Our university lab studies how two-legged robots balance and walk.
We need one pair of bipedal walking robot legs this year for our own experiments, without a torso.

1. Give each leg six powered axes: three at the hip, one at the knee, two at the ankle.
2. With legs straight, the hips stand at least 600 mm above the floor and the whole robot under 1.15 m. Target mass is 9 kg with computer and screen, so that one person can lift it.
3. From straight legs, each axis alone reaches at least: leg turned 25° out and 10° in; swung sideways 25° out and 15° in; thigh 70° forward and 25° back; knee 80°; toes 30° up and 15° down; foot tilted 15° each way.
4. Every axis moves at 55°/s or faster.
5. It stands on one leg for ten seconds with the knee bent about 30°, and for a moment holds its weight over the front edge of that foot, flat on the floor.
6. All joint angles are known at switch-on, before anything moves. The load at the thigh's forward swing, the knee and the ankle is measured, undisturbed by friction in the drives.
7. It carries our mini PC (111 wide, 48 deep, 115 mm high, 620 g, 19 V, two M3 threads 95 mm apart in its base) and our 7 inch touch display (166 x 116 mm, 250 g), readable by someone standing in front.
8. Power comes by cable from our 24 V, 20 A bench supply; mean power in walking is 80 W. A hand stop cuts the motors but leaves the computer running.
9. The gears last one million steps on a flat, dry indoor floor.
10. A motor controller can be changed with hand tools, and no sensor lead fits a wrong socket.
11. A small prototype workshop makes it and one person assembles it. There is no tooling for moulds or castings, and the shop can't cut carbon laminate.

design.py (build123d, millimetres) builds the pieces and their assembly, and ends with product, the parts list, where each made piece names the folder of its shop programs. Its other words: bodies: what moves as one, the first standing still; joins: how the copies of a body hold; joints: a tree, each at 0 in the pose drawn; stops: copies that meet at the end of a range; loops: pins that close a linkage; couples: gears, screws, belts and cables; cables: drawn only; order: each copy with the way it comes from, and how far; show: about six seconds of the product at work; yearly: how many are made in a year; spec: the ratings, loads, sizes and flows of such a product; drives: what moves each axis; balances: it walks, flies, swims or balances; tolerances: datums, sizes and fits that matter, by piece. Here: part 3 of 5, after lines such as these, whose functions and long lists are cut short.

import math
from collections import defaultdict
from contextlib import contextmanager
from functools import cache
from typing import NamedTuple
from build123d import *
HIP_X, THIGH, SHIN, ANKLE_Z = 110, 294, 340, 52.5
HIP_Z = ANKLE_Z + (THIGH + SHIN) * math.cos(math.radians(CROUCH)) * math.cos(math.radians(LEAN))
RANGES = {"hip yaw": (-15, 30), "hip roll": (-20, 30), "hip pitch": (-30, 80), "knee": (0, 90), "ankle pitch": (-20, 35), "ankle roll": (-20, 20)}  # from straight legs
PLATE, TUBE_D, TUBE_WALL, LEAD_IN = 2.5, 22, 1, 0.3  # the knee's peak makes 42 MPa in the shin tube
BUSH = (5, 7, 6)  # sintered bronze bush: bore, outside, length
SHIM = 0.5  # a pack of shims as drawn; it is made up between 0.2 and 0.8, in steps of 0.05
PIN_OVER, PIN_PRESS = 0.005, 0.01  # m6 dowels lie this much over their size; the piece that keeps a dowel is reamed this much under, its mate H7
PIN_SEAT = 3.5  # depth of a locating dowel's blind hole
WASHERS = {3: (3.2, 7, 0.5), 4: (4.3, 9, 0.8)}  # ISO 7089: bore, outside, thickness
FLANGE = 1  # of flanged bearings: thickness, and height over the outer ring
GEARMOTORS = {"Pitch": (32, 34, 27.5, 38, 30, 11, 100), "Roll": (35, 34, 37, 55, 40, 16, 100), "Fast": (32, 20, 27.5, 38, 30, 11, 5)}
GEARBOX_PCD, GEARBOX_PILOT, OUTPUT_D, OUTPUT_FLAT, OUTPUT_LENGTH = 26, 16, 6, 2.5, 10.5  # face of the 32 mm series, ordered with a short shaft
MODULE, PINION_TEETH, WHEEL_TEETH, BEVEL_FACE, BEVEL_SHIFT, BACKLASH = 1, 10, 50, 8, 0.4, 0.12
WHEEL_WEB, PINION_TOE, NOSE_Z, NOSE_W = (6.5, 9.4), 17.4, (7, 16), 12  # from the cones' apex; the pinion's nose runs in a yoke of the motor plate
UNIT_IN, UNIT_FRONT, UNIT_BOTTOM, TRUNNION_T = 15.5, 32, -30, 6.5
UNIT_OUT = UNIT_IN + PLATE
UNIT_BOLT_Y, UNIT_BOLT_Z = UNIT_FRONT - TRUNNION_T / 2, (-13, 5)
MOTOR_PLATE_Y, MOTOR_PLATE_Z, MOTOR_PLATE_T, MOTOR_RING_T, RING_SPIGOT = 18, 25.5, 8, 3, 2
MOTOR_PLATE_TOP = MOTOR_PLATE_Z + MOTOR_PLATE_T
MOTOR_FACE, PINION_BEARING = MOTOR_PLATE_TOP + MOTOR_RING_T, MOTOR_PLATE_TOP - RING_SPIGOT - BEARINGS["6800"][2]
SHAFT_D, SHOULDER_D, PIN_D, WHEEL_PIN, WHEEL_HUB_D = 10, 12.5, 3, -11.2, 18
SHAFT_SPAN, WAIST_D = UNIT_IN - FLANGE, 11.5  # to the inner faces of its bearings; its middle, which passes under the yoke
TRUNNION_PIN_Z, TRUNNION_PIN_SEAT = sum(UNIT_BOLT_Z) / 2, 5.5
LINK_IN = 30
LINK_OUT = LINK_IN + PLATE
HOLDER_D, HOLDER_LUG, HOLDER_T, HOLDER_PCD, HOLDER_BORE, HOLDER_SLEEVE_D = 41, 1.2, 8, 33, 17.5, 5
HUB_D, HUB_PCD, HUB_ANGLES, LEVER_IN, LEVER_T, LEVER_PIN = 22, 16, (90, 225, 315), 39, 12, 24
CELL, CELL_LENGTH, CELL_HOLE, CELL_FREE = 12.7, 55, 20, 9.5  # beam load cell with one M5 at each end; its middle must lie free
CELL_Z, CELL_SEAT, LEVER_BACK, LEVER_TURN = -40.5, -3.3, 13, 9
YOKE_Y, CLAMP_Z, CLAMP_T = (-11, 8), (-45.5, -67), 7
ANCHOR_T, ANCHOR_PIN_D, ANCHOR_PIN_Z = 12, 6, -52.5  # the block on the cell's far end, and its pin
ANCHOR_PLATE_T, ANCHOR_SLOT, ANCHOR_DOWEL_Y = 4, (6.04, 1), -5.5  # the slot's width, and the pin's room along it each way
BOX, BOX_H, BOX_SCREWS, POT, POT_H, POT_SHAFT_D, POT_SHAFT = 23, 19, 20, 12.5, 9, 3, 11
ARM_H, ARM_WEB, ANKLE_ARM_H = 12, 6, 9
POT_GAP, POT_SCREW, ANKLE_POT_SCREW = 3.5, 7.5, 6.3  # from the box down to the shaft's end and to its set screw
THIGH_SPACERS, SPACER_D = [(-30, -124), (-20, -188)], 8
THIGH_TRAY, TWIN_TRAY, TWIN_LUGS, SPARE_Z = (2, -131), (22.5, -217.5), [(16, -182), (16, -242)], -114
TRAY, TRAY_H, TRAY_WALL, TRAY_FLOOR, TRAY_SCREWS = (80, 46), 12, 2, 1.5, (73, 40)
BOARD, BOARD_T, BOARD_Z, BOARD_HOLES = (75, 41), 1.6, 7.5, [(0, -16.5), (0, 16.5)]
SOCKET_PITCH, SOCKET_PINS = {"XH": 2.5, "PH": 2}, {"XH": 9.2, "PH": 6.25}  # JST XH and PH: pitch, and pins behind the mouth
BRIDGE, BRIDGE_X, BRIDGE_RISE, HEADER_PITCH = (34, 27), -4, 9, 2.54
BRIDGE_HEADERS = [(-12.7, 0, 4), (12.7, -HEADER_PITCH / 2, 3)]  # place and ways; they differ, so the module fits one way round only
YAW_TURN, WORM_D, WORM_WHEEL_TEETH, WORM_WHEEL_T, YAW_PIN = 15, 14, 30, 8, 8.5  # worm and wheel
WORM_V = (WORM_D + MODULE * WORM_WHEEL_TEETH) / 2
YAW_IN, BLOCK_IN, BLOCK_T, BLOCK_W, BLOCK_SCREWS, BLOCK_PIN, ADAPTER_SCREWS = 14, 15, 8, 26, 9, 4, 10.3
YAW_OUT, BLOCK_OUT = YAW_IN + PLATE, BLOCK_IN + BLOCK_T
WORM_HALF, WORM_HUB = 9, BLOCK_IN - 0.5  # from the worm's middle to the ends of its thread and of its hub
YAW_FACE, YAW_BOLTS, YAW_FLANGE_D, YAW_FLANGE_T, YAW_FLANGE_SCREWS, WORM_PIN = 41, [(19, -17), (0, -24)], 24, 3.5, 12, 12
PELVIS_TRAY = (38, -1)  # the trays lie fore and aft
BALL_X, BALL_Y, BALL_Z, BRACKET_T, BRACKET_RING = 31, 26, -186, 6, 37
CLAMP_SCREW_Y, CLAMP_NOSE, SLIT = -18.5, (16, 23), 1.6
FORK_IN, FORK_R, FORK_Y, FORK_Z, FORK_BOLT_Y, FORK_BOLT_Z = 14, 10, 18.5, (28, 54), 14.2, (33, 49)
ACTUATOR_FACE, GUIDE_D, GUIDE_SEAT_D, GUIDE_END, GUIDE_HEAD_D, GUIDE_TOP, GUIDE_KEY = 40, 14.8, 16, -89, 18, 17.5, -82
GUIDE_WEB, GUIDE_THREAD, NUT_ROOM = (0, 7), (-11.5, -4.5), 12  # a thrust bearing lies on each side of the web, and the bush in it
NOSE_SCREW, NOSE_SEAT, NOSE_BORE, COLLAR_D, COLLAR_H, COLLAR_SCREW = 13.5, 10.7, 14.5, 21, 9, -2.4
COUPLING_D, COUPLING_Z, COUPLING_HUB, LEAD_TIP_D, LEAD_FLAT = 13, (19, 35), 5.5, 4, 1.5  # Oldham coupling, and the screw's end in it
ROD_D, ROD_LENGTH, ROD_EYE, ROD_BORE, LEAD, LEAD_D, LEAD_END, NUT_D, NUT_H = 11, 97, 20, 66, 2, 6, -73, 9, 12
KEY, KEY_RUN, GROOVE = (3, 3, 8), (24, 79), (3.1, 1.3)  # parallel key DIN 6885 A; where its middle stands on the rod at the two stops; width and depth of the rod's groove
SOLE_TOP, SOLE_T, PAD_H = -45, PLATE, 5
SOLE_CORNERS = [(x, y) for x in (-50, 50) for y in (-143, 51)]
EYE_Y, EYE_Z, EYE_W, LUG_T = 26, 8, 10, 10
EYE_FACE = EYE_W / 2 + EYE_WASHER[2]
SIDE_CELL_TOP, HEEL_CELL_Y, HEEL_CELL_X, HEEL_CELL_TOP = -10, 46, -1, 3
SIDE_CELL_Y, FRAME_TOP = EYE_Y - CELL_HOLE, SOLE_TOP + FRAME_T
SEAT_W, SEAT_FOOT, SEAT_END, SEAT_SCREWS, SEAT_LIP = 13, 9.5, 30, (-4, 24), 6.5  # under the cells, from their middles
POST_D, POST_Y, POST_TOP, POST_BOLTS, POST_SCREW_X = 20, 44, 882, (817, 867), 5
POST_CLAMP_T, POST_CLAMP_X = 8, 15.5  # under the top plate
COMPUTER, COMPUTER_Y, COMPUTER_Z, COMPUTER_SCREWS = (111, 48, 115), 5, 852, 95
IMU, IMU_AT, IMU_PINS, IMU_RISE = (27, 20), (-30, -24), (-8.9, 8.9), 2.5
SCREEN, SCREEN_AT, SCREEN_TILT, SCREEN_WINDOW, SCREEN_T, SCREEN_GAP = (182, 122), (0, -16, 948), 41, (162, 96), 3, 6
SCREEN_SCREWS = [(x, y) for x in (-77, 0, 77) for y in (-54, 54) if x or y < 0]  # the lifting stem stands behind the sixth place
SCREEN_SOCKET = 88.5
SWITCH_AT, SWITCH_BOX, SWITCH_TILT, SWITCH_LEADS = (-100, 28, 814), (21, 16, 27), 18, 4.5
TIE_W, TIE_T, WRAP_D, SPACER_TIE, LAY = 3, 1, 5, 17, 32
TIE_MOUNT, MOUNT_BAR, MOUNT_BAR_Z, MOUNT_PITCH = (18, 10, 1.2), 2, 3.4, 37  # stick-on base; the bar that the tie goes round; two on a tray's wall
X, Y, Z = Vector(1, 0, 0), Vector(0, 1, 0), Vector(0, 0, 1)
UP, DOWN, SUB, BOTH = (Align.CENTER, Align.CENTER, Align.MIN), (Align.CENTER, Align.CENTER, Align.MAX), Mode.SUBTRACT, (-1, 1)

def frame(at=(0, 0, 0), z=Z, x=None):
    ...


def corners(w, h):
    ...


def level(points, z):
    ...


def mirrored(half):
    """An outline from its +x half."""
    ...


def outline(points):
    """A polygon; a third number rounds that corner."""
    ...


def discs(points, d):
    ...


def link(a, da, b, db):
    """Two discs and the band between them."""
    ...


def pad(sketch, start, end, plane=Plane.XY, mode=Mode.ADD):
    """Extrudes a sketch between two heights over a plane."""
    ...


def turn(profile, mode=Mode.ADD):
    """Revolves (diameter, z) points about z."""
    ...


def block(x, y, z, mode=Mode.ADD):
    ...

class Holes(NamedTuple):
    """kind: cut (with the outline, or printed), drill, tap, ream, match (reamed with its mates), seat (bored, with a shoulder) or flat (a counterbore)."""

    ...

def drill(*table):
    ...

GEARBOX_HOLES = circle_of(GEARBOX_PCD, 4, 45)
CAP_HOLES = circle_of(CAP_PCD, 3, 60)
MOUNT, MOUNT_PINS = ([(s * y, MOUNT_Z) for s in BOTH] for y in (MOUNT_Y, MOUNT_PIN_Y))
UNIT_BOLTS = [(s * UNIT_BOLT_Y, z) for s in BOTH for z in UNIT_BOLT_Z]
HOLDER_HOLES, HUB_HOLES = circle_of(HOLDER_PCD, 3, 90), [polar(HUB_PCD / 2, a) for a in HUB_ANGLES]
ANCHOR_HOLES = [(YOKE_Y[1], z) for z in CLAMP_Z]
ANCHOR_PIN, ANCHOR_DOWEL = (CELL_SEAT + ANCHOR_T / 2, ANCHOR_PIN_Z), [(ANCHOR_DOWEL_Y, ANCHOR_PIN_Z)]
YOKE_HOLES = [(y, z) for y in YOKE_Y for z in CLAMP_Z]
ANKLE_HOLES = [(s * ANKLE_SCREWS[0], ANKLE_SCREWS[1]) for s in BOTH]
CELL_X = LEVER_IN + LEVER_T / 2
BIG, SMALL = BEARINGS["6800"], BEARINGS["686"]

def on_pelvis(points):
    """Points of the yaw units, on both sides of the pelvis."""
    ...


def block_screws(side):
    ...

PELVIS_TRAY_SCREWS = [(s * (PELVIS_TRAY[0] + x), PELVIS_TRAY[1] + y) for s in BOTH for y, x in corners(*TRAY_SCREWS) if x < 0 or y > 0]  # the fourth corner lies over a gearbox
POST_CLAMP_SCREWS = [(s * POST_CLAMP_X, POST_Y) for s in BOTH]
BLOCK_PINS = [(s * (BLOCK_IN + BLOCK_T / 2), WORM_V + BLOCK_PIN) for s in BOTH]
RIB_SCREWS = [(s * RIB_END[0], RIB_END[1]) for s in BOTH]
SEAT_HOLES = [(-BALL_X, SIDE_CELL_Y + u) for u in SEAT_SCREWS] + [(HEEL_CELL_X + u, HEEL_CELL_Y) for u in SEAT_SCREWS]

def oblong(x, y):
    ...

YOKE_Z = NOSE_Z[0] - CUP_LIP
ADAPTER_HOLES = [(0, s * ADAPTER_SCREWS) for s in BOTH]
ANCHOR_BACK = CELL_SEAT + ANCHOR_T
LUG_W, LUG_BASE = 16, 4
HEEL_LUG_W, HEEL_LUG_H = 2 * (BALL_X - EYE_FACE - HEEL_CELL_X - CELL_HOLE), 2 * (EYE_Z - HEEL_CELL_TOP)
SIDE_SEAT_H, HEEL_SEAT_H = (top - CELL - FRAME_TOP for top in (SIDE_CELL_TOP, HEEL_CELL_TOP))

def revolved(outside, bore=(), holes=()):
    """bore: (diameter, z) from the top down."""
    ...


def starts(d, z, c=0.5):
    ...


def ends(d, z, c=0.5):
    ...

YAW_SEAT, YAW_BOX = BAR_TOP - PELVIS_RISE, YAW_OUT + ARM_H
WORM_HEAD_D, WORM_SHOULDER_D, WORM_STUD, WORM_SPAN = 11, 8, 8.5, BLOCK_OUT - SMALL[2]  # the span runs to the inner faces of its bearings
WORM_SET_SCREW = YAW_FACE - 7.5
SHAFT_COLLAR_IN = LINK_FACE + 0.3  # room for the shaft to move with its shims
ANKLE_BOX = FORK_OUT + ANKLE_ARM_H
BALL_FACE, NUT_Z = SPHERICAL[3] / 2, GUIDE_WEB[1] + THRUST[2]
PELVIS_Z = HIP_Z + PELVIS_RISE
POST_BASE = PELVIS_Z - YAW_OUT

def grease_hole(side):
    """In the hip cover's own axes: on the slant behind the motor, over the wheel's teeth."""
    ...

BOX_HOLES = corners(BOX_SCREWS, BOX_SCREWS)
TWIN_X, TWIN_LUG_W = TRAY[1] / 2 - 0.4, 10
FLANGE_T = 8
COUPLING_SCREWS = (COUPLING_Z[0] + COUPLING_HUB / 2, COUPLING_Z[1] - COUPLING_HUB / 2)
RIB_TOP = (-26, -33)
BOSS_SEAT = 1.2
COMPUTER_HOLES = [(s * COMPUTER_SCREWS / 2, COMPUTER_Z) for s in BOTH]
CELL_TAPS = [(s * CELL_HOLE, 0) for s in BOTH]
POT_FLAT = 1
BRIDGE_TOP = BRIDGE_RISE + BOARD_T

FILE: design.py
def make_bridge_module():
    """Stands on the joint board on two pin headers."""
    with BuildPart() as part:
        block((-BRIDGE[0] / 2, BRIDGE[0] / 2), (-BRIDGE[1] / 2, BRIDGE[1] / 2), (BRIDGE_RISE, BRIDGE_TOP))
        for x, y, ways in BRIDGE_HEADERS:
            with Locations((x, y, 0)):
                Box(HEADER_PITCH, ways * HEADER_PITCH, BRIDGE_RISE, align=UP)
        block((-8, 3), (-11, 3), (BRIDGE_TOP, BRIDGE_TOP + 2.4))  # the bridge
        with Locations((-8, 8, BRIDGE_TOP)):
            Cylinder(3.2, 6, align=UP)  # its capacitor
    return part.part


TERMINAL_X, TERMINAL_WAYS = BRIDGE[0] / 2 - 4, (-7.5, -2.5, 2.5, 7.5)


def make_bridge_terminal():
    with BuildPart() as part:
        block((TERMINAL_X - 3.7, TERMINAL_X + 3.7), (-10, 10), (BRIDGE_TOP, BRIDGE_TOP + 9))
        drill(Holes("cut", 3, [(TERMINAL_X, y, BRIDGE_TOP + 9) for y in TERMINAL_WAYS], 1.5), Holes("cut", 3, [(TERMINAL_X + 3.7, y, BRIDGE_TOP + 3.5) for y in TERMINAL_WAYS], 4, -X))
    return part.part


def make_attitude_sensor():
    """Gyroscope and accelerometer; it stands on the master board on two pin headers, fast to the pelvis."""
    with BuildPart() as part:
        block((-IMU[0] / 2, IMU[0] / 2), (-IMU[1] / 2 - 0.5, IMU[1] / 2 + 0.5), (IMU_RISE, IMU_RISE + BOARD_T))
        for y, ways in zip(IMU_PINS, (6, 4)):
            block((-1.27 * ways, 1.27 * ways), (y - 1.25, y + 1.25), (0, IMU_RISE))
        block((-2.6, 2.6), (-1.9, 1.9), (IMU_RISE, IMU_RISE + BOARD_T + 1.1))
    return part.part


PLUG_STANDS, PLUG_PULL = 5, 6  # out of its socket; and the straight pull that frees it


def make_board_plug(series, ways):
    """What stands out of a JST socket, along z; the wires lie along x."""
    half = SOCKET_PITCH[series] * ways / 2 + 1.1
    with BuildPart() as part:
        block((-half, half), (-2.1, 2.1), (0, PLUG_STANDS))
        block((-half - 0.4, half + 0.4), (-2.1, 2.8), (PLUG_STANDS - 1, PLUG_STANDS))  # rim to pull on
    return part.part


PLUG_SHELL, PLUG_DEPTH, LID_T, LID_STEP = (12, 4.5), 8, 3, 1.5
COMPUTER_PORTS = [(-1, 0, 17), (-1, 0, -1), (1, 0, -22), (1, 0, 28), (1, 13, -28)]  # side, and from its middle back and up


def case_outline(inset=0):
    w, h = COMPUTER[0] / 2 - inset, COMPUTER[2] / 2 - inset
    return outline(mirrored([(w, -h, 9 - inset), (w, h, 9 - inset)]))


def make_computer_trim():
    """The bright band round the lid."""
    with BuildPart() as part:
        pad(case_outline() - case_outline(LID_STEP), COMPUTER[1] / 2 - LID_T, COMPUTER[1] / 2 - 0.4, Plane.XZ)
    return part.part


def make_computer():
    w, depth, _ = COMPUTER
    with BuildPart() as part:
        pad(case_outline(), -depth / 2, depth / 2 - LID_T, Plane.XZ)
        pad(case_outline(LID_STEP), 0, depth / 2, Plane.XZ)  # lid
        pad(outline(mirrored([(8, -38, 2), (8, 39, 2)])) - outline(mirrored([(6.5, -36.5, 1), (6.5, 37.5, 1)])), -w / 2, 0.6 - w / 2, Plane.YZ, SUB)  # frame of the front panel
        drill(Holes("cut", 6, [(-w / 2, -12, -47)], 1, X), Holes("cut", 3.5, [(-w / 2, 0, -20)], 6, X), Holes("cut", 3, [(x, depth / 2, 0) for x, _ in COMPUTER_HOLES], 6, -Y))
        for side, y, z in COMPUTER_PORTS:
            block((side * w / 2, side * (w / 2 - PLUG_DEPTH)), (y - PLUG_SHELL[1] / 2, y + PLUG_SHELL[1] / 2), (z - PLUG_SHELL[0] / 2, z + PLUG_SHELL[0] / 2), SUB)
        for z in range(-12, 45, 8):  # vents
            block((w / 2 - 1.5, w / 2), (9, 19), (z, z + 3), SUB)
    return part.part


PLUG_LENGTH = 30


def strain_relief(root, tip, start):
    """The ribbed tail of a moulded plug."""
    d = lambda z: root + (tip - root) * (z - start) / (PLUG_LENGTH - start)
    grooves = [p for z in (PLUG_LENGTH - 5.5, PLUG_LENGTH - 3) for p in ((d(z), z), (d(z) - 1.4, z), (d(z) - 1.4, z + 1), (d(z + 1), z + 1))]
    turn([(0, start), (root, start), *grooves, (tip, PLUG_LENGTH), (0, PLUG_LENGTH)])


def make_plug():
    """The shell points to -z; its wide side lies along x."""
    with BuildPart() as part:
        block((-PLUG_SHELL[0] / 2, PLUG_SHELL[0] / 2), (-PLUG_SHELL[1] / 2, PLUG_SHELL[1] / 2), (-PLUG_DEPTH, 3))
        pad(outline(mirrored([(8, 3), (8, 17, 3), (4.5, 23)])), -4, 4, Plane.XZ)
        strain_relief(8, 6, 22)
    return part.part


HUB_BODY, HUB_JACK, HUB_DONGLE, HUB_LEAD = (42, 16, 27), 15.5, 5, -9  # along its outer end: supply jack, a socket, and the touch lead


def make_usb_hub():
    with BuildPart() as part:
        block((-PLUG_SHELL[0] / 2, PLUG_SHELL[0] / 2), (-PLUG_SHELL[1] / 2, PLUG_SHELL[1] / 2), (-PLUG_DEPTH, 1))
        pad(outline(mirrored([(HUB_BODY[0] / 2, 1), (HUB_BODY[0] / 2, HUB_BODY[2] + 1, 5)])), -HUB_BODY[1] / 2, HUB_BODY[1] / 2, Plane.XZ)
        block((HUB_DONGLE - PLUG_SHELL[1] / 2, HUB_DONGLE + PLUG_SHELL[1] / 2), (-PLUG_SHELL[0] / 2, PLUG_SHELL[0] / 2), (HUB_BODY[2] + 1 - PLUG_DEPTH, HUB_BODY[2] + 1), SUB)
        drill(Holes("cut", 3.5, [(HUB_JACK, 0, HUB_BODY[2] + 1)], PLUG_DEPTH))
        block((-HUB_BODY[0] / 2 + 16, HUB_BODY[0] / 2), (HUB_BODY[1] / 2 - 0.5, HUB_BODY[1] / 2), (8, 9), SUB)  # seams of its swivel
        pad(discs([(-10, 0)], 18) - discs([(-10, 0)], 16), -HUB_BODY[1] / 2, 0.5 - HUB_BODY[1] / 2, Plane.XZ, SUB)
    return part.part


def make_usb_dongle():
    with BuildPart() as part:
        block((-PLUG_SHELL[0] / 2, PLUG_SHELL[0] / 2), (-PLUG_SHELL[1] / 2, PLUG_SHELL[1] / 2), (-PLUG_DEPTH, 1.5))
        pad(outline(mirrored([(7, 1.5), (7, 6, 1.5)])), -3, 3, Plane.XZ)
    return part.part

def make_barrel_plug():
    with BuildPart() as part:
        turn([(0, -PLUG_DEPTH), (3.5, -PLUG_DEPTH), (3.5, 0), (7, 0), (7, 19), (0, 19)])
        strain_relief(6.5, 5, 19)
    return part.part


FERRITE = (11, 19)


def make_ferrite_bead():
    """Moulded on the touch lead."""
    d, length = FERRITE
    return revolved([*starts(d, 0, 1.5), *ends(d, length, 1.5)], [(3.5, length), (3.5, 0)])


SCREEN_PORTS = (38, 17)


def make_display():
    """The glass stands in the frame's window; its board is clamped behind the frame."""
    back = -SCREEN_T - BOARD_T
    with BuildPart() as part:
        block((-SCREEN_WINDOW[0] / 2 + 0.5, SCREEN_WINDOW[0] / 2 - 0.5), (-SCREEN_WINDOW[1] / 2 + 0.5, SCREEN_WINDOW[1] / 2 - 0.5), (-SCREEN_T, -0.5))
        block((-83, 83), (-58, 58), (back, -SCREEN_T))
        block((72, SCREEN_SOCKET), (8, 47), (back - 5.8, back))  # sockets
        for y in SCREEN_PORTS:
            block((SCREEN_SOCKET - PLUG_DEPTH, SCREEN_SOCKET), (y - PLUG_SHELL[0] / 2, y + PLUG_SHELL[0] / 2), (back - 3 - PLUG_SHELL[1] / 2, back - 3 + PLUG_SHELL[1] / 2), SUB)
        drill(Holes("cut", 3.2, level(SCREEN_SCREWS, 0), 6))
    return part.part


def make_display_bezel():
    """The steel rim of the panel, and the touch film's tail on it."""
    w, h = SCREEN_WINDOW[0] / 2 - 0.5, SCREEN_WINDOW[1] / 2 - 0.5
    with BuildPart() as part:
        pad(oblong((-w, w), (-h, h)) - oblong((2 - w, w - 5), (7 - h, h - 2)), -0.5, -0.1)
        block((w - 12, w - 2), (-h, 4 - h), (-0.1, 0.2))
    return part.part


def make_screen_spacer():
    return revolved([(6, 0), (6, SCREEN_GAP)], [(3.2, SCREEN_GAP), (3.2, 0)])


def make_stop_switch():
    """A cord switch: it hangs on its leads, which enter at the top."""
    w, depth, h = SWITCH_BOX
    with BuildPart() as part:
        Box(w, depth, h)
        fillet(part.edges(), 2)
        pad(discs([(s * SWITCH_LEADS, 0) for s in BOTH], 5), 0, h / 2 + 6)
    return part.part


def make_switch_lever():
    with BuildPart() as part:
        block((-SWITCH_BOX[0] / 2 - 12, -SWITCH_BOX[0] / 2), (-4, 4), (-5, 3))
        fillet(part.edges().group_by(Axis.X)[0], 1.5)
    return part.part


def make_cable_tie(d):
    """Round a rod of that diameter and a bundle that lies along it at +x."""
    bundle = ((d + WRAP_D) / 2, 0)
    with BuildPart() as part:
        pad(link((0, 0), d + 2 * TIE_T, bundle, WRAP_D + 2 * TIE_T), -TIE_W / 2, TIE_W / 2)
        with Locations((bundle[0] + WRAP_D / 2 + 2, 0, 0)):
            Box(3.6, 4.4, TIE_W + 1.6)
        pad(link((0, 0), d, bundle, WRAP_D), -TIE_W, TIE_W, mode=SUB)
    return part.part


def make_tie_mount():
    """Stuck on z = 0; its bar lies along x."""
    length, width, t = TIE_MOUNT
    with BuildPart() as part:
        block((-length / 2, length / 2), (-width / 2, width / 2), (0, t))
        for s in BOTH:
            block((s * (TIE_W - 0.5), s * (TIE_W + 2)), (-3, 3), (t, MOUNT_BAR_Z + MOUNT_BAR / 2 + 0.2))
        pad(discs([(0, MOUNT_BAR_Z)], MOUNT_BAR), -TIE_W, TIE_W, Plane.YZ)
    return part.part


def make_mini_plug():
    """Its moulding; the shell is inside the board's socket."""
    with BuildPart() as part:
        pad(outline(mirrored([(5.5, 0), (5.5, 17, 3), (3.8, 22)])), -3.8, 3.8, Plane.XZ)
        strain_relief(7, 5.5, 21)
    return part.part


def make_banana_plug():
    """The lead enters at z = 0."""
    return revolved([(5, 0), (8, 6), (8, 36), (4, 36), *ends(4, 54, 1)])


STUD = 11  # it stands two pitches out of its lock nut


def make_foot_pad():
    return revolved([(12, -PAD_H), (14, 1 - PAD_H), (14, 0), (4, 0), *ends(4, STUD)])


# ---------------------------------------------------------------- standard parts

HEADS = {"ISO4762": {2: (3.8, 2), 3: (5.5, 3), 4: (7, 4), 5: (8.5, 5)}, "ISO7380": {3: (5.7, 1.65), 4: (7.6, 2.2)}, "ISO7045": {2: (4, 1.6), 3: (5.6, 2.4)}, "TAPPING": {2.2: (4.2, 1.83), 2.9: (5.5, 2.41)}}
NUTS = {3: (5.5, 2.4, 4), 4: (7, 3.2, 5), 5: (8, 4.7, 6.2)}  # across flats, plain height, height with insert


def hexagon(across):
    with BuildSketch() as shape:
        RegularPolygon(across / 2, 6, major_radius=False)
    return shape.sketch


def make_screw(standard, d, length):
    head, h = HEADS[standard][d]
    tip = [(0.2 * d, -length), (d, 0.8 * d - length)] if standard == "TAPPING" else starts(d, -length, 0.12 * d)
    top = {"ISO4762": [(head, 0.9 * h), (0.9 * head, h)], "ISO7380": [(head, 0.15 * h), (0.78 * head, 0.65 * h), (0.46 * head, h)]}.get(standard, [(head, 0.45 * h), (0.87 * head, 0.78 * h), (0.6 * head, h)])
    with BuildPart() as part:
        turn([(0, -length), *tip, (d, 0), (head, 0), *top, (0, h)])
        if standard in ("ISO4762", "ISO7380"):
            pad(hexagon(d * (0.8 if standard == "ISO4762" else 0.64)), 0.4 * h, h, mode=SUB)
        else:
            for x, y in ((0.27 * head, 0.06 * head), (0.06 * head, 0.27 * head)):
                block((-x, x), (-y, y), (0.45 * h, h), SUB)
    return part.part


def make_set_screw(d, length):
    with BuildPart() as part:
        turn([(0, -length), *starts(d, -length, 0.12 * d), (d, 0), (0, 0)])
        pad(hexagon(d / 2), -0.39 * length, 0, mode=SUB)
    return part.part


def make_nut(d, insert=False):
    across, h, full = NUTS[d]
    with BuildPart() as part:
        extrude(hexagon(across), h)
        if insert:
            turn([(0, h), (0.94 * across, h), (0.8 * across, full), (0, full)])
        Cylinder(d / 2, full, align=UP, mode=SUB)
    return part.part


def make_washer(d):
    bore, outside, t = WASHERS[d]
    return revolved([(outside, 0), (outside, t)], [(bore, t), (bore, 0)])


def make_dowel(d, length):
    return revolved([*starts(d + PIN_OVER, 0, d / 10), *ends(d + PIN_OVER, length, d / 10)])


# ---------------------------------------------------------------- where each copy stands, what it moves with, and when it goes in

PLACES, BODIES, STEPS = defaultdict(list), defaultdict(list, pelvis=[]), [[]]
JOINS, JOINTS, COUPLES, LOOPS, STOPS, DRIVES, FRAMES = [], [], [], [], [], [], {}
SCREW_KINDS = {"Cap": "ISO4762", "Button": "ISO7380", "Pan": "ISO7045", "Tapping": "TAPPING", "Set": "ISO4026", "Nylon": "ISO7045", "Pivot": "ISO7380", "Long": "ISO4762", "Black": "ISO7380"}
LOCKED = ", nylon patch"  # every step shakes the robot, and liquid thread lock cracks the prints: screws in tapped metal come patched


def xyz(vector):
    return [round(v, 5) for v in vector]


def point(place, at=(0, 0, 0)):
    return (place * Pos(Vector(at))).position


def heading(place, way=Z):
    return point(place, way) - place.position


def copy(piece, body, place):
    PLACES[piece].append(place)
    BODIES[body].append(name := f"{piece}-{len(PLACES[piece])}")
    return name


def step(names, way, travel):
    STEPS[-1].append({"put": names, "from": xyz(way), "travel": travel})
    return names


def put(piece, body, *places, way=Z, travel=60):
    """One step of assembly; way is in the piece's own axes."""
    names = step([copy(piece, body, p) for p in places], heading(places[0], way), travel)
    return names[0] if len(names) == 1 else names


@contextmanager
def aside(name, way, travel=80):
    """What is put inside is built as a group, and then brought in."""
    STEPS.append([])
    yield
    steps = STEPS.pop()
    STEPS[-1].append({"group": name, "steps": steps})
    step(["@" + name], way, travel)


def join(how, first, *others):
    JOINS.extend([first, other, how] for other in others)


def screws(kind, d, length, body, place, points, z=0, up=1, nut=False):
    """Heads on the level z of place, facing up or down."""
    size = f"{d}x{length}" if kind == "Tapping" else f"M{d}x{length}" + LOCKED * (not nut)
    return put(f"{kind} screw {size}", body, *(place * frame((*p, z), up * Z, X) for p in points), travel=length + 2)


def bolts(*how):
    """Screws that end in lock nuts."""
    return screws(*how, nut=True)


def nuts(d, body, place, points, z=0, up=1):
    return put(f"Lock nut M{d}", body, *(place * frame((*p, z), up * Z, X) for p in points), travel=10)


def washers(metal, d, body, place, points, z=0, up=1):
    put(f"{metal} washer M{d}", body, *(place * frame((*p, z), up * Z, X) for p in points), travel=10)


def set_screw(d, length, body, place, tip, z, way=X, room=4):
    return put(f"Set screw M{d}x{length}{LOCKED}", body, place * frame(way * (tip + length) + Z * z, way), travel=length + room)


def dowel(body, shaft, z, hub, d=PIN_D, length=WHEEL_HUB_D, way=1):
    """A cross pin: a push fit in the shaft, and pressed in the hub, which an anvil backs."""
    join("press", put(f"Dowel {d}x{length}", body, shaft * frame((-way * length / 2, 0, z), way * X), travel=length + 25), hub)


def dowels(d, length, body, seat, place, points, depth=PIN_SEAT, room=2):
    """Locating pins, driven into seat so far under the level of place."""
    names = step([copy(f"Dowel {d}x{length}", body, place * Pos(x, y, -depth)) for x, y in points], heading(place), length + room)
    join("press", seat, *names)


def latest(piece):
    return f"{piece}-{len(PLACES[piece])}"


def bearing(kind, place, seat, body, inner_body, way=Z):
    outer, inner = step([copy(f"{kind} outer ring", body, place), copy(f"{kind} inner ring", inner_body, place)], heading(place, way), 12)
    join("press", outer, seat)
    return inner


def thrust_bearing(place, body, shaft_body, travel):
    step([copy("Thrust seat washer", body, place), copy("Thrust shaft washer", shaft_body, place)], heading(place), travel)


def hinge(name, on, moves, place, way=Z, **more):
    JOINTS.append({"name": name, "type": "hinge", "on": on, "moves": moves, "at": xyz(place.position), "axis": xyz(heading(place, way)), **more})


def axis(side, name, on, moves, place, way, drawn=0):
    FRAMES[moves] = place
    hinge(f"{side} {name}", on, moves, place, way, range=[round(end - drawn, 1) for end in RANGES[name]])


def sidewise(link_place, *between):
    """A flat piece drawn in (y, z), between two values of x."""
    return link_place * frame((min(between), 0, 0), X, Y)


def outward(link_place, x):
    """z points away from the link's middle at x, and y up the link."""
    e = math.copysign(1, x)
    return link_place * frame((x, 0, 0), e * X, e * Y)


def clocked(place, own, way):
    """Of four quarter turns, the one in which its own axis points most nearly that way."""
    return max((place * Rot(0, 0, a) for a in range(0, 360, 90)), key=lambda p: heading(p, own).dot(way))


def gearmotor(kind, name, place, body, output, turned, colour, wires):
    """With encoder and cap. output: the body that its shaft turns, and turned: that body's place."""
    place = clocked(place, X, wires)
    _, box, _, can, _, cap, ratio = GEARMOTORS[kind]
    rotor, rear = name + " rotor", place * Pos(0, 0, box + can)
    angle = math.degrees(math.atan2(heading(turned, X).dot(heading(place, Y)), heading(turned, X).dot(heading(place, X))))
    parts = step([copy(f"{kind} gearbox", body, place), copy(f"{kind} gearbox output", output, place * Rot(0, 0, angle)), copy(f"{kind} motor", body, place), copy(f"{kind} motor rotor", rotor, place)], heading(place), 20)
    _, magnet = step([copy("Encoder board", body, rear), copy("Encoder magnet", rotor, rear)], heading(place), 12)
    join("press", magnet, parts[3])
    put(f"{colour} encoder cap", body, rear * frame((0, 0, cap), -Z, X), way=-Z, travel=20)
    screws("Pan", 2, 14 if cap < 12 else 20, body, rear, CAP_HOLES, cap)
    hinge(rotor, body, rotor, place)
    COUPLES.append({"follows": rotor, "drive": output, "ratio": ratio, "between": [parts[3], parts[1]], "unit": True})
    FRAMES[name + " cap"] = rear
    return parts[2:]


def sensor(name, arm, colour, place, body, shaft, shaft_body, box_height, wires, fasten, posts=MOUNT):
    """Potentiometer, arm and box over a shaft's end. The set screw lies along the shaft's x; fasten puts the arm's screws."""
    ankle, collar = box_height == ANKLE_BOX, box_height == LINK_OUT + ARM_H
    if collar:
        put("Shaft collar", shaft_body, shaft * Pos(0, 0, SHAFT_COLLAR_IN), travel=15)
    put(arm, body, place, travel=35)
    put("Ankle sleeve" if ankle else "Arm sleeve", body, *(place * Pos(x, y, 0) for x, y in posts), travel=15)
    fasten()
    place = clocked(place, Y, wires)
    pot, _ = step([copy("Potentiometer", body, place), copy("Potentiometer shaft", shaft_body, shaft * Pos(0, 0, box_height))], heading(place), 14)
    set_screw(*((2, 3) if ankle else (3, 5 if collar else 4)), shaft_body, shaft, POT_FLAT, box_height - (ANKLE_POT_SCREW if ankle else POT_SCREW), room=12)
    join("glue", put("Potentiometer pad", body, place, travel=5), pot)  # self-adhesive
    put(f"{colour} sensor box", body, place, travel=12)
    screws("Tapping", 2.2, 25, body, place, BOX_HOLES, BOX_H)
    FRAMES[name + " sensor"] = place


def joint_board(name, body, place):
    """A board with its H-bridge, in a tray that stands on place."""
    board = put("Joint board", body, place * Pos(0, 0, BOARD_Z), travel=10)
    screws("Tapping", 2.2, 6.5, body, place, BOARD_HOLES, BOARD_Z + BOARD_T)
    top = place * Pos(BRIDGE_X, 0, BOARD_Z + BOARD_T)
    join("solder", step([copy("H-bridge module", body, top), copy("H-bridge terminal", body, top)], heading(place), 10)[0], board)
    FRAMES[name + " board"] = place


def board_in_tray(name, colour, body, place, holes=corners(*TRAY_SCREWS)):
    holder = put(f"{colour} board tray", body, place, travel=10)
    screws("Tapping", 2.9, 9.5, body, place, holes, -PLATE, -1)
    joint_board(name, body, place)
    return holder


def tie(colour, body, place, rod, kind="cable"):
    join("tie", name := copy(f"{colour} {kind} tie", body, place), rod)
    STEPS[-1].append({"put": [name], "in_place": "tied"})


def mounted_ties(name, colour, body, holder, wall):
    """Two ties on stick-on mounts. wall: the middle of a tray's side, z outward and x along the bundle."""
    for k, s in enumerate(BOTH):
        place = wall * Pos(s * MOUNT_PITCH / 2, 0, 0)
        join("glue", mount := put("Tie mount", body, place, travel=10), holder)
        tie(colour, body, place * frame((0, 0, MOUNT_BAR_Z), X, Z), mount, "mount")
        FRAMES[f"{name} {k}"] = place * Pos(0, 0, MOUNT_BAR_Z + (MOUNT_BAR + WRAP_D) / 2)


def load_cell(name, body, place, way=Z):
    step([copy("Load cell", body, place), copy("Gauge cover", body, place * Pos(0, 0, CELL / 2))], heading(place, way), 20)
    FRAMES[name + " cell"] = place


def bevel_unit(name, place, body, driven, shaft_place, shaft_piece, kind, colour, cover, sense, torque, wires, heads=-1, front_trunnion=None):
    """sense: 1 if the joint's axis is the unit's x. heads: the side from which the cover's bolts go in. Gives the shaft and the motor plate."""
    x = heading(place.inverse() * shaft_place, X)
    ratio, pinion_body = WHEEL_TEETH / PINION_TEETH, name + " pinion"
    pinion_place = place * Rot(0, 0, 180 + ratio * math.degrees(math.atan2(-x.Y, x.Z)))
    shaft = put(shaft_piece, driven, shaft_place)
    wheel = put("Bevel wheel", driven, shaft_place, way=-Z)
    dowel(driven, shaft_place, WHEEL_PIN, wheel)
    plates = {-1: "Hip thrust plate", 1: "Hip plate"} if front_trunnion else {-1: "Thrust plate", 1: "Gear plate"}

    def side_plate(e):
        put("Shim pack", driven, outward(place, e * (SHAFT_SPAN - SHIM)), travel=50)
        with aside(f"{name} side {e}", heading(place, e * X), 50):
            seat = put(plates[e], body, sidewise(place, e * UNIT_IN, e * UNIT_OUT))
            join("press", bearing("Flanged bearing 6800", outward(place, e * SHAFT_SPAN), seat, body, driven, -Z), shaft)

    side_plate(-1)
    covers = [place * frame((e * UNIT_IN, 0, 0), -e * X, -e * Y) for e in BOTH]
    if front_trunnion:
        put(cover, body, covers[1], way=-Z, travel=70)
        join("press", put("Grease plug", body, covers[1] * grease_hole(-sense), travel=6), latest(cover))
        put("Front trunnion", body, front_trunnion, travel=15)
    with aside(name + " motor", heading(place, X), 70):
        seat = put("Motor plate", body, place * Pos(0, 0, YOKE_Z))
        join("press", put("Needle bearing", body, place * Pos(0, 0, NOSE_Z[0]), travel=30), seat)
        with aside(pinion_body + " with bearing", heading(place), 30):
            pinion = put("Bevel pinion", pinion_body, pinion_place)
            put("Shim pack", pinion_body, place * Pos(0, 0, PINION_BEARING - SHIM), travel=10)
            join("press", pinion, bearing("Bearing 6800", place * Pos(0, 0, PINION_BEARING), seat, body, pinion_body))
        put(f"{colour} motor ring", body, place * Pos(0, 0, MOTOR_PLATE_TOP), travel=10)
        motor = gearmotor(kind, name, place * frame((0, 0, MOTOR_FACE), Z, Y), body, pinion_body, pinion_place, colour, wires)
        join("glue", pinion, latest(f"{kind} gearbox output"))  # retaining compound, which sets with the shaft where the bearings put it
        screws("Button", 3, 16, body, place, GEARBOX_HOLES, MOTOR_PLATE_Z, -1)
    side_plate(1)
    if not front_trunnion:
        for half in covers:
            put(cover, body, half, way=X, travel=30)
        bolts("Long", 3, 45, body, outward(place, heads * UNIT_OUT), UNIT_BOLTS)
        nuts(3, body, outward(place, -heads * UNIT_OUT), UNIT_BOLTS)
    hinge(pinion_body, body, pinion_body, place)
    COUPLES.append({"follows": pinion_body, "drive": name, "ratio": sense * ratio, "between": [pinion, wheel]})
    DRIVES.append({"joint": name, "by": motor, **torque, "brake": False})
    return shaft, seat


# Ratings at the joints, from the motors, the ratios and their losses: 90% in each planetary stage (100:1 has three), bevels 95%, worm 45%, screw 35%
# A bevel drive so gives 346 times its motor's torque. With a load distribution factor of 1.5 its case-hardened flanks see 1900 MPa in a roll step, 1500 in a knee step and 2200 at the roll's peak;
# they bear 1500 for good, 1900 for two million steps and 2400 for moments
PITCH_DRIVE = {"rated": 6.2, "peak": 14, "speed": 72}  # 0.018 N m at 6000 rpm; the gearbox bears 3 N m at peak. The knee takes 3 in standing, 7 on one leg, 9 in a step, and 5.5 as a gait's root mean square
ROLL_DRIVE = {"rated": 12, "peak": 20, "speed": 65}  # 0.036 N m at 5400 rpm; the gearbox bears 4.2 N m at peak. One leg takes 12 to 12.5 in standing, 14.5 in a step, and 8 as a gait's root mean square
YAW_DRIVE = {"rated": 1.1, "peak": 3.5, "speed": 240}
ANKLE_DRIVES = {"ankle pitch": {"rated": 4.5, "peak": 15.5, "speed": 85}, "ankle roll": {"rated": 5, "peak": 18, "speed": 75}}  # 2 x 89 N at 40 mm/s, and 2 x 300 N at peak. Standing on one toe takes 15.0
# Amperes at which each axis's bridge chops, set by resistors on its joint board; they give the peaks above, and keep the 100:1 gearboxes at 2.95 and 4.2 N m
CURRENT_LIMITS = {"hip pitch and knee": 1.5, "hip roll": 1.8, "hip yaw and ankle": 2.2}


def yaw_unit(s, side):
    name, bracket, worm_body = f"{side} hip yaw", f"{side} hip bracket", f"{side} worm"
    middle = Pos(s * HIP_X, 0, PELVIS_Z)
    place = middle * frame(z=s * Z, x=(-s * math.cos(math.radians(YAW_TURN)), -math.sin(math.radians(YAW_TURN)), 0))
    shaft_place = middle * frame(x=-X)
    x = heading(place.inverse() * shaft_place, X)
    along = place * frame((0, WORM_V, 0), X, Y)
    worm_place = along * Rot(0, 0, 180 + WORM_WHEEL_TEETH * math.degrees(math.atan2(-x.X, x.Y)))
    face = along * Pos(0, 0, YAW_FACE)

    blocks = {}

    def yaw_plate(e):
        with aside(f"{name} plate {e}", Z, 50):
            seat = put("Yaw plate", "pelvis", place * Pos(0, 0, min(e * YAW_IN, e * YAW_OUT)))
            join("press", yaw_shaft, bearing("Flanged bearing 6800", place * frame((0, 0, e * (YAW_IN - FLANGE)), e * Z), seat, "pelvis", bracket, -Z))

    def fix_blocks(e):
        washers("Brass", 3, "pelvis", place, block_screws(-1), e * YAW_OUT, e)
        screws("Button", 3, 8, "pelvis", place, block_screws(-1), e * (YAW_OUT + WASHERS[3][2]), e)
        for end, pin in zip(BOTH, BLOCK_PINS):
            dowels(2, 6, "pelvis", blocks[end], place * frame((*pin, e * YAW_IN), e * Z), [(0, 0)])

    # Built upward on the shaft's flange: the wheel is drilled and pinned in the open, with an anvil behind its hub
    with aside(name + " unit", Z):
        yaw_shaft = put("Yaw shaft", bracket, shaft_place)
        yaw_plate(-s)
        wheel = put("Worm wheel", bracket, shaft_place, travel=45)
        dowel(bracket, shaft_place, YAW_PIN, wheel, way=s)
        with aside(name + " worm", heading(place, Y), 40):
            seat = blocks[1] = put("Worm block", "pelvis", along * Pos(0, 0, BLOCK_IN))
            inner = bearing("Bearing 686", along * Pos(0, 0, WORM_SPAN), seat, "pelvis", worm_body)
            join("press", put("Worm shaft", worm_body, worm_place), inner)
            set_screw(3, 3, worm_body, worm_place, OUTPUT_FLAT, WORM_SET_SCREW)
            with aside(name + " motor", heading(along), 25):
                motor = gearmotor("Fast", name, face, "pelvis", worm_body, worm_place, "Blue", -Y)
                put("Worm adapter", "pelvis", face, way=-Z, travel=20)
                screws("Pan", 3, 12, "pelvis", face, GEARBOX_HOLES, -FLANGE_T, -1)
            screws("Tapping", 2.2, 13, "pelvis", along, ADAPTER_HOLES, BLOCK_IN + 2.2, -1)
            # From here on all slides onto the shaft, so nothing is pressed against the gearbox
            put("Short worm spacer", worm_body, worm_place * Pos(0, 0, WORM_HUB), way=-Z)
            worm = put("Worm", worm_body, worm_place, way=-Z)
            put("Long worm spacer", worm_body, worm_place * Pos(0, 0, -WORM_SPAN), way=-Z, travel=30)
            with aside(name + " outer block", heading(along, -Z), 20):
                outer = along * frame((0, 0, -BLOCK_IN), -Z, X)
                seat = blocks[-1] = put("Worm block", "pelvis", outer)
                bearing("Bearing 686", outer * Pos(0, 0, BLOCK_T - SMALL[2]), seat, "pelvis", worm_body)
            for k in (0, 1):
                washers("Brass", 4, worm_body, along, [(0, 0)], -BLOCK_OUT - k * WASHERS[4][2], -1)
            nuts(4, worm_body, along, [(0, 0)], -BLOCK_OUT - 2 * WASHERS[4][2], -1)
            dowel(worm_body, worm_place, WORM_PIN, worm, d=2, length=10)
        fix_blocks(-s)
        put("Yaw housing left" if s > 0 else "Yaw housing", "pelvis", place, way=s * Z, travel=45)
        yaw_plate(s)
        fix_blocks(s)
    axis(side, "hip yaw", "pelvis", bracket, Pos(s * HIP_X, 0, HIP_Z), s * Z)
    hinge(worm_body, "pelvis", worm_body, along)
    COUPLES.append({"follows": worm_body, "drive": name, "ratio": WORM_WHEEL_TEETH, "between": [worm, wheel]})
    DRIVES.append({"joint": name, "by": motor, **YAW_DRIVE, "brake": False})
    return shaft_place * Rot(0, 0, 90), middle * frame((0, 0, YAW_BOX), Z, heading(place, -X).cross(Z))


def pelvis():
    middle = FRAMES["pelvis"] = Pos(0, 0, PELVIS_Z)
    put("Pelvis bottom plate", "pelvis", middle * Pos(0, 0, -YAW_OUT - PLATE))
    units = {(s, side): yaw_unit(s, side) for s, side in SIDES}
    post = put("Post", "pelvis", Pos(0, POST_Y, POST_BASE))
    screws("Button", 4, 10, "pelvis", middle, [(s * POST_SCREW_X, POST_Y) for s in BOTH], -YAW_OUT - PLATE, -1)
    clamp = middle * frame((0, POST_Y, YAW_OUT - POST_CLAMP_T), Z, -X)
    join("clamp", post, put("Post clamp", "pelvis", clamp, travel=160))
    with aside("pelvis top", Z, 160):
        put("Pelvis top plate", "pelvis", middle * Pos(0, 0, YAW_OUT))
        for s, side in SIDES:
            at = Vector(s * PELVIS_TRAY[0], PELVIS_TRAY[1])
            board_in_tray(f"{side} hip yaw", "Blue", "pelvis", middle * Pos(at + Z * (YAW_OUT + PLATE)) * frame(x=-Y), [(at.Y - y, x - at.X) for x, y in PELVIS_TRAY_SCREWS if x * s > 0])
    for e in BOTH:
        screws("Button", 3, 10, "pelvis", middle, on_pelvis(block_screws(1)), e * (YAW_OUT + PLATE), e)
    bolts("Long", 3, 45, "pelvis", middle, on_pelvis(YAW_BOLTS), -YAW_OUT - PLATE, -1)
    nuts(3, "pelvis", middle, on_pelvis(YAW_BOLTS), YAW_OUT + PLATE)
    screws("Button", 3, 16, "pelvis", clamp * frame((-CLAMP_NOSE[0] / 2, CLAMP_SCREW_Y, POST_CLAMP_T / 2), -X), [(0, 0)])
    screws("Button", 3, 10, "pelvis", middle, POST_CLAMP_SCREWS, YAW_OUT + PLATE)
    for (s, side), (shaft_place, arm) in units.items():
        bolt = lambda: (bolts("Long", 3, 50, "pelvis", arm, MOUNT), nuts(3, "pelvis", arm, MOUNT, -YAW_BOX - YAW_OUT, -1))
        sensor(f"{side} hip yaw", "Sensor arm", "Blue", arm, "pelvis", shaft_place, f"{side} hip bracket", YAW_BOX, -s * X, bolt)


def riding_plate(piece, body, place, e):
    """A link's plate with its bearing, on the side e of a bevel unit."""
    seat, holder = put(piece, body, sidewise(place, e * LINK_IN, e * LINK_OUT)), outward(place, e * (LINK_IN - HOLDER_T))
    join("press", put("Link bearing", body, outward(place, e * (LINK_IN - FLANGE)), way=-Z, travel=8), seat)
    keeper = put("Bearing holder", body, holder, way=-Z, travel=10)
    join("glue", keeper, *put("Holder sleeve", body, *(holder * Pos(x, y, 0) for x, y in HOLDER_HOLES), way=-Z, travel=10))
    bolts("Button", 3, 16, body, holder, HOLDER_HOLES, 0, -1)
    nuts(3, body, outward(place, e * LINK_OUT), HOLDER_HOLES)
    return latest("Link bearing")


def anchor_on_link(piece, body, place, s):
    """An anchor plate and its dowel; gives the places of its screws."""
    seat = put(piece, body, sidewise(place, s * LINK_OUT, s * (LINK_OUT + ANCHOR_PLATE_T)), way=s * Z, travel=5)
    dowels(PIN_D, 6, body, seat, outward(place, s * LINK_OUT), [(s * y, z) for y, z in ANCHOR_DOWEL], PLATE - 0.2)
    return [(s * y, z) for y, z in ANCHOR_HOLES]


def torque_lever(name, body, place, s):
    """The shaft drives its link through a cross pin, the lever, the load cell and the anchor's pin."""
    hub_place = place * frame(z=s * X, x=s * Y)
    put("Drive hub", body, hub_place, travel=25)
    lever = put("Lever", body, sidewise(place, s * LEVER_IN, s * (LEVER_IN + LEVER_T)), way=s * Z, travel=15)
    dowel(body, hub_place, CELL_X, lever, length=LEVER_PIN, way=s)
    screws("Black button", 3, 16, body, hub_place, HUB_HOLES, LEVER_IN + LEVER_T)
    with aside(name + " anchor", heading(place, s * X), 10):
        seat = put("Anchor", body, sidewise(place, s * LEVER_IN, s * (LEVER_IN + LEVER_T)))
        dowels(ANCHOR_PIN_D, 18, body, seat, outward(place, s * LINK_OUT), [(s * ANCHOR_PIN[0], ANCHOR_PIN[1])], -0.2)
    load_cell(name, body, place * frame((s * CELL_X, CELL_SEAT - CELL / 2, CELL_Z), -Y, Z))
    for tap, back, length in zip(CELL_TAPS, (ANCHOR_BACK, LEVER_BACK), (20, 25)):
        screws("Cap", 5, length, body, place * frame((s * CELL_X, back, CELL_Z), Y, Z), [tap])


def upper_leg(s, side, hip, thigh_place, knee_place, shin_place):
    block_body, thigh, shin = f"{side} hip block", f"{side} thigh", f"{side} shin"
    lever_place = thigh_place * Rot(-LEVER_TURN, 0, 0)
    hip_shaft, knee_shaft = (p * frame(z=-s * X, x=-Y) for p in (lever_place, shin_place))
    hip_unit, knee_unit = hip * frame(z=-Z, x=-s * X), knee_place * frame(x=-s * X)
    pitch_shaft, motor_plate = bevel_unit(f"{side} hip pitch", hip_unit, block_body, thigh, hip_shaft, "Joint shaft", "Pitch", "Green", f"Hip cover {side}", s, PITCH_DRIVE, Y,
                                          front_trunnion=hip * frame((0, TRUNNION_T - UNIT_FRONT, 0), -Y, -X))
    colour = "Green" if s < 0 else "Red"
    for e in BOTH:
        screws("Button", 3, 10, block_body, outward(hip, e * UNIT_OUT), [(y, -z) for y, z in MOUNT])
        screws("Button", 3, 8, block_body, outward(hip, e * UNIT_OUT), [(-e * UNIT_BOLT_Y, -z) for z in UNIT_BOLT_Z])
        dowels(PIN_D, 6, block_body, motor_plate, outward(hip, e * UNIT_IN), [(y, -z) for y, z in MOUNT_PINS])
        dowels(PIN_D, 8, block_body, latest("Front trunnion"), outward(hip, e * UNIT_IN), [(-e * UNIT_BOLT_Y, -TRUNNION_PIN_Z)], TRUNNION_PIN_SEAT)
        put("Shaft ring", thigh, outward(thigh_place, e * (SHAFT_SPAN + BIG[2])), travel=35)

    def thigh_plate(e, board):
        with aside(f"{thigh} plate {e}", heading(thigh_place, e * X), 50):
            join("press", riding_plate("Thigh plate", thigh, thigh_place, e), pitch_shaft)
            holder = board_in_tray(f"{side} {board}", "Green", thigh, thigh_place * frame((e * LINK_OUT, *THIGH_TRAY), e * X, e * s * Z))
            if e == s:
                mounted_ties(thigh + " bus", colour, thigh, holder, thigh_place * frame((s * (LINK_OUT + TRAY_H / 2), THIGH_TRAY[0] - TRAY[1] / 2, THIGH_TRAY[1]), -Y, -Z))
                screws("Cap", 3, 8, thigh, outward(lever_place, s * LINK_IN), anchor_on_link("Hip anchor plate", thigh, lever_place, s), 0, -1)

    def close(e):
        screws("Button", 4, 10, thigh, outward(thigh_place, e * LINK_OUT), [(e * y, z) for y, z in THIGH_SPACERS])
        screws("Tapping", 2.9, 9.5, thigh, outward(thigh_place, e * LINK_OUT), [(e * y, z) for y, z in TWIN_LUGS])

    thigh_plate(s, "hip pitch")
    spacers = put("Thigh spacer", thigh, *(thigh_place * frame((0, y, z), -s * X) for y, z in THIGH_SPACERS), travel=10)
    with aside(thigh + " twin tray", heading(thigh_place, Y), 30):
        twin = thigh_place * frame((0, *TWIN_TRAY), Y, -Z)
        holder = put("Twin tray", thigh, twin)
        for e, which in ((1, "inner"), (-1, "outer")):
            joint_board(f"{side} {which} ankle", thigh, twin * Pos(0, e * s * TWIN_X, 0))
            mounted_ties(f"{side} {which} ankle ribbon", colour, thigh, holder, twin * frame((0, e * s * (TWIN_X + TRAY[1] / 2), TRAY_H / 2), e * s * Y, -X))
    close(s)
    with aside(f"{side} knee unit", heading(thigh_place, -Z), 130):
        knee, motor_plate = bevel_unit(f"{side} knee", knee_unit, thigh, shin, knee_shaft, "Joint shaft", "Pitch", "Green", "Green gear cover", -s, PITCH_DRIVE, -s * X)
        for e in BOTH:
            put("Unit spacer", thigh, sidewise(knee_place, e * UNIT_OUT, e * LINK_IN), way=e * Z, travel=20)
    screws("Black button", 3, 25, thigh, outward(knee_place, s * LINK_OUT), MOUNT)
    thigh_plate(-s, "knee")
    close(-s)
    for e in BOTH:
        dowels(PIN_D, 20, thigh, motor_plate, outward(knee_place, e * UNIT_IN), MOUNT_PINS)
    torque_lever(f"{side} hip pitch", thigh, lever_place, s)
    for e in (s, -s):
        put("Shaft ring", shin, outward(shin_place, e * (SHAFT_SPAN + BIG[2])), travel=35)
        with aside(f"{shin} yoke {e}", heading(shin_place, e * X), 35):
            join("press", riding_plate("Yoke plate", shin, shin_place, e), knee)
        if e == s:
            clamps = put("Knee clamp", shin, *(shin_place * Pos(0, 0, z - CLAMP_T / 2) for z in CLAMP_Z), way=-s * X, travel=10)
        screws("Black button", 3, 10, shin, outward(shin_place, e * LINK_OUT), [(e * y, z) for y, z in YOKE_HOLES if e != s or y < 0])
    screws("Button", 3, 12, shin, outward(shin_place, s * (LINK_OUT + ANCHOR_PLATE_T)), anchor_on_link("Knee anchor plate", shin, shin_place, s))
    torque_lever(f"{side} knee", shin, shin_place, s)
    arm = outward(knee_place, -s * (LINK_OUT + ARM_H))
    sensor(f"{side} knee", "Sensor arm", "Green", arm, thigh, knee_shaft, shin, LINK_OUT + ARM_H, Z, lambda: screws("Button", 3, 35, thigh, arm, MOUNT))
    for spacer, (y, z) in zip(spacers, THIGH_SPACERS):
        for e in BOTH:
            tie(colour, thigh, thigh_place * frame((e * SPACER_TIE, y, z), X, -Y), spacer)
    return clamps, hip_shaft

def foot(s, side, place):
    body, m = f"{side} foot", -s
    here = lambda points: [(m * x, y) for x, y in points]
    holder = put(f"Foot frame {side}", body, place)
    join("glue", holder, *put("Foot sleeve", body, *(place * frame((x, FORK_IN, -z), Y) for x, z in ANKLE_HOLES), travel=30))
    for name, seat, at, x, height, length in (("outer", "Side", (s * BALL_X, SIDE_CELL_Y), Y, SIDE_SEAT_H, 20), ("inner", "Heel", (m * HEEL_CELL_X, HEEL_CELL_Y), m * X, HEEL_SEAT_H, 35)):
        under = place * frame((*at, FRAME_TOP), Z, x)
        with aside(f"{side} {name} cell", heading(place), 20):
            put(f"{seat} cell seat", body, under * frame((0, SEAT_W / 2, 0), -Y, X))
            load_cell(f"{side} {name} ankle", body, under * Pos(0, 0, height + CELL / 2))
            screws("Cap", 5, length, body, under, CELL_TAPS[:1], 0, -1)
    put("Side lug", body, place * frame((s * BALL_X, EYE_Y - s * LUG_W / 2, SIDE_CELL_TOP), s * Y, m * X), way=Y, travel=10)
    screws("Cap", 5, 12, body, place, [(s * BALL_X, EYE_Y)], SIDE_CELL_TOP + LUG_BASE)
    put("Heel lug", body, place * frame((m * (BALL_X - EYE_FACE - HEEL_LUG_W), EYE_Y, EYE_Z), m * X, Y), way=m * Y, travel=10)
    screws("Cap", 5, 20, body, place, here([(HEEL_CELL_X + CELL_HOLE, HEEL_CELL_Y)]), HEEL_CELL_TOP + HEEL_LUG_H)
    put("Sole", body, place * frame((0, 0, SOLE_TOP - SOLE_T * (m > 0)), m * Z, m * X), way=-m * Z, travel=10)
    screws("Button", 4, 20, body, place, here(SEAT_HOLES), SOLE_TOP - SOLE_T, -1)
    bolts("Button", 3, 20, body, place, RIB_SCREWS, SOLE_TOP - SOLE_T, -1)
    nuts(3, body, place, RIB_SCREWS, RIB_TOP[1])
    put("Foot pad", body, *(place * Pos(x, y, SOLE_TOP - SOLE_T) for x, y in SOLE_CORNERS), way=-Z, travel=15)
    put("Corner boss", body, *(place * Pos(x, y, SOLE_TOP) for x, y in SOLE_CORNERS), travel=12)
    washers("Plain", 4, body, place, SOLE_CORNERS, SOLE_TOP + BOSS_SEAT)
    nuts(4, body, place, SOLE_CORNERS, SOLE_TOP + BOSS_SEAT + WASHERS[4][2])


def actuator(name, shin, foot_body, place, eye, eye_ball, wires):
    """A screw actuator in its spherical bearing; eye: its rod end."""
    body, rod_body, screw_body = name + " actuator", name + " rod", name + " screw"
    face, rod_place = place * Pos(0, 0, ACTUATOR_FACE), eye * Pos(0, 0, ROD_EYE)
    with aside(body, heading(place), 190):
        guide = put("Guide tube", body, place)
        join("press", put("Screw bush", body, place * Pos(0, 0, (sum(GUIDE_WEB) - BUSH[2]) / 2), travel=20), guide)
        thrust_bearing(place * frame((0, 0, GUIDE_WEB[0]), -Z, X), body, screw_body, 100)
        with aside(rod_body, heading(place, -Z), 120):
            rod = put("Push rod", rod_body, rod_place)
            screw, nut = step([copy("Lead screw", screw_body, place), copy("Lead nut", rod_body, rod_place * Pos(0, 0, ROD_LENGTH))], heading(place), 60)
            join("glue", nut, rod)  # retaining compound: 300 N make 0.9 MPa in it
        thrust_bearing(place * Pos(0, 0, GUIDE_WEB[1]), body, screw_body, 20)
        put("Lock nut M5", screw_body, place * Pos(0, 0, NUT_Z), travel=16)  # drawn down until the play is gone
        put("Screw coupling", screw_body, place, travel=10)
        set_screw(3, 5, screw_body, place, LEAD_FLAT, COUPLING_SCREWS[0])
        put("Actuator nose", body, face, travel=32)
        for e in BOTH:
            screws("Button", 3, 5, body, place * frame((0, e * NOSE_SEAT, NOSE_SCREW), e * Y), [(0, 0)])
        with aside(name + " motor", heading(place), 20):
            motor = gearmotor("Fast", name, face, body, screw_body, place, "Blue", wires)
        screws("Pan", 3, 12, body, face, GEARBOX_HOLES, -FLANGE_T, -1)
        set_screw(3, 4, screw_body, place, OUTPUT_FLAT, COUPLING_SCREWS[1], room=12)
    collar = place * Pos(0, 0, -BALL_FACE - COLLAR_H / 2)
    put("Guide collar", body, collar, way=-Z, travel=150)
    set_screw(2, 3, body, collar, GUIDE_D / 2, COLLAR_SCREW, Y)
    with aside(name + " rod end", heading(place, -Z), 15):
        step([copy("Rod end", rod_body, eye), copy("Rod end ball", foot_body, eye_ball)], heading(place), 10)
        put("Nut M4", rod_body, rod_place * frame(z=-Z), way=-Z, travel=15)
    join("glue", key := put("Parallel key", body, place * frame((0, ROD_D / 2 - GROOVE[1] + 0.1, GUIDE_KEY), Y, Z), travel=6), guide)
    in_groove = GUIDE_KEY - point(place.inverse() * rod_place).Z
    travel = [round(end - in_groove, 1) for end in KEY_RUN]
    # The range is what the ankle asks of the ball; only the rod end stops its turning, at 23 degrees
    JOINTS.append({"name": body, "type": "ball", "on": shin, "moves": body, "at": xyz(place.position), "axis": xyz(heading(place)), "range": {"tilt": [-8, 8], "lean": [-8, 8], "turn": [-5, 5]}})
    JOINTS.append({"name": rod_body, "type": "slide", "on": body, "moves": rod_body, "at": xyz(rod_place.position), "axis": xyz(heading(place, -Z)), "range": travel})
    STOPS.extend({"joint": rod_body, "at": end, "between": [rod, key]} for end in travel)
    hinge(screw_body, body, screw_body, place)
    COUPLES.append({"follows": screw_body, "drive": rod_body, "ratio": 360 / LEAD, "between": [screw, nut], "unit": True})
    LOOPS.append({"between": [rod_body, foot_body], "type": "ball", "at": xyz(eye.position), "axis": xyz(heading(eye, X))})
    FRAMES[body] = place
    return motor
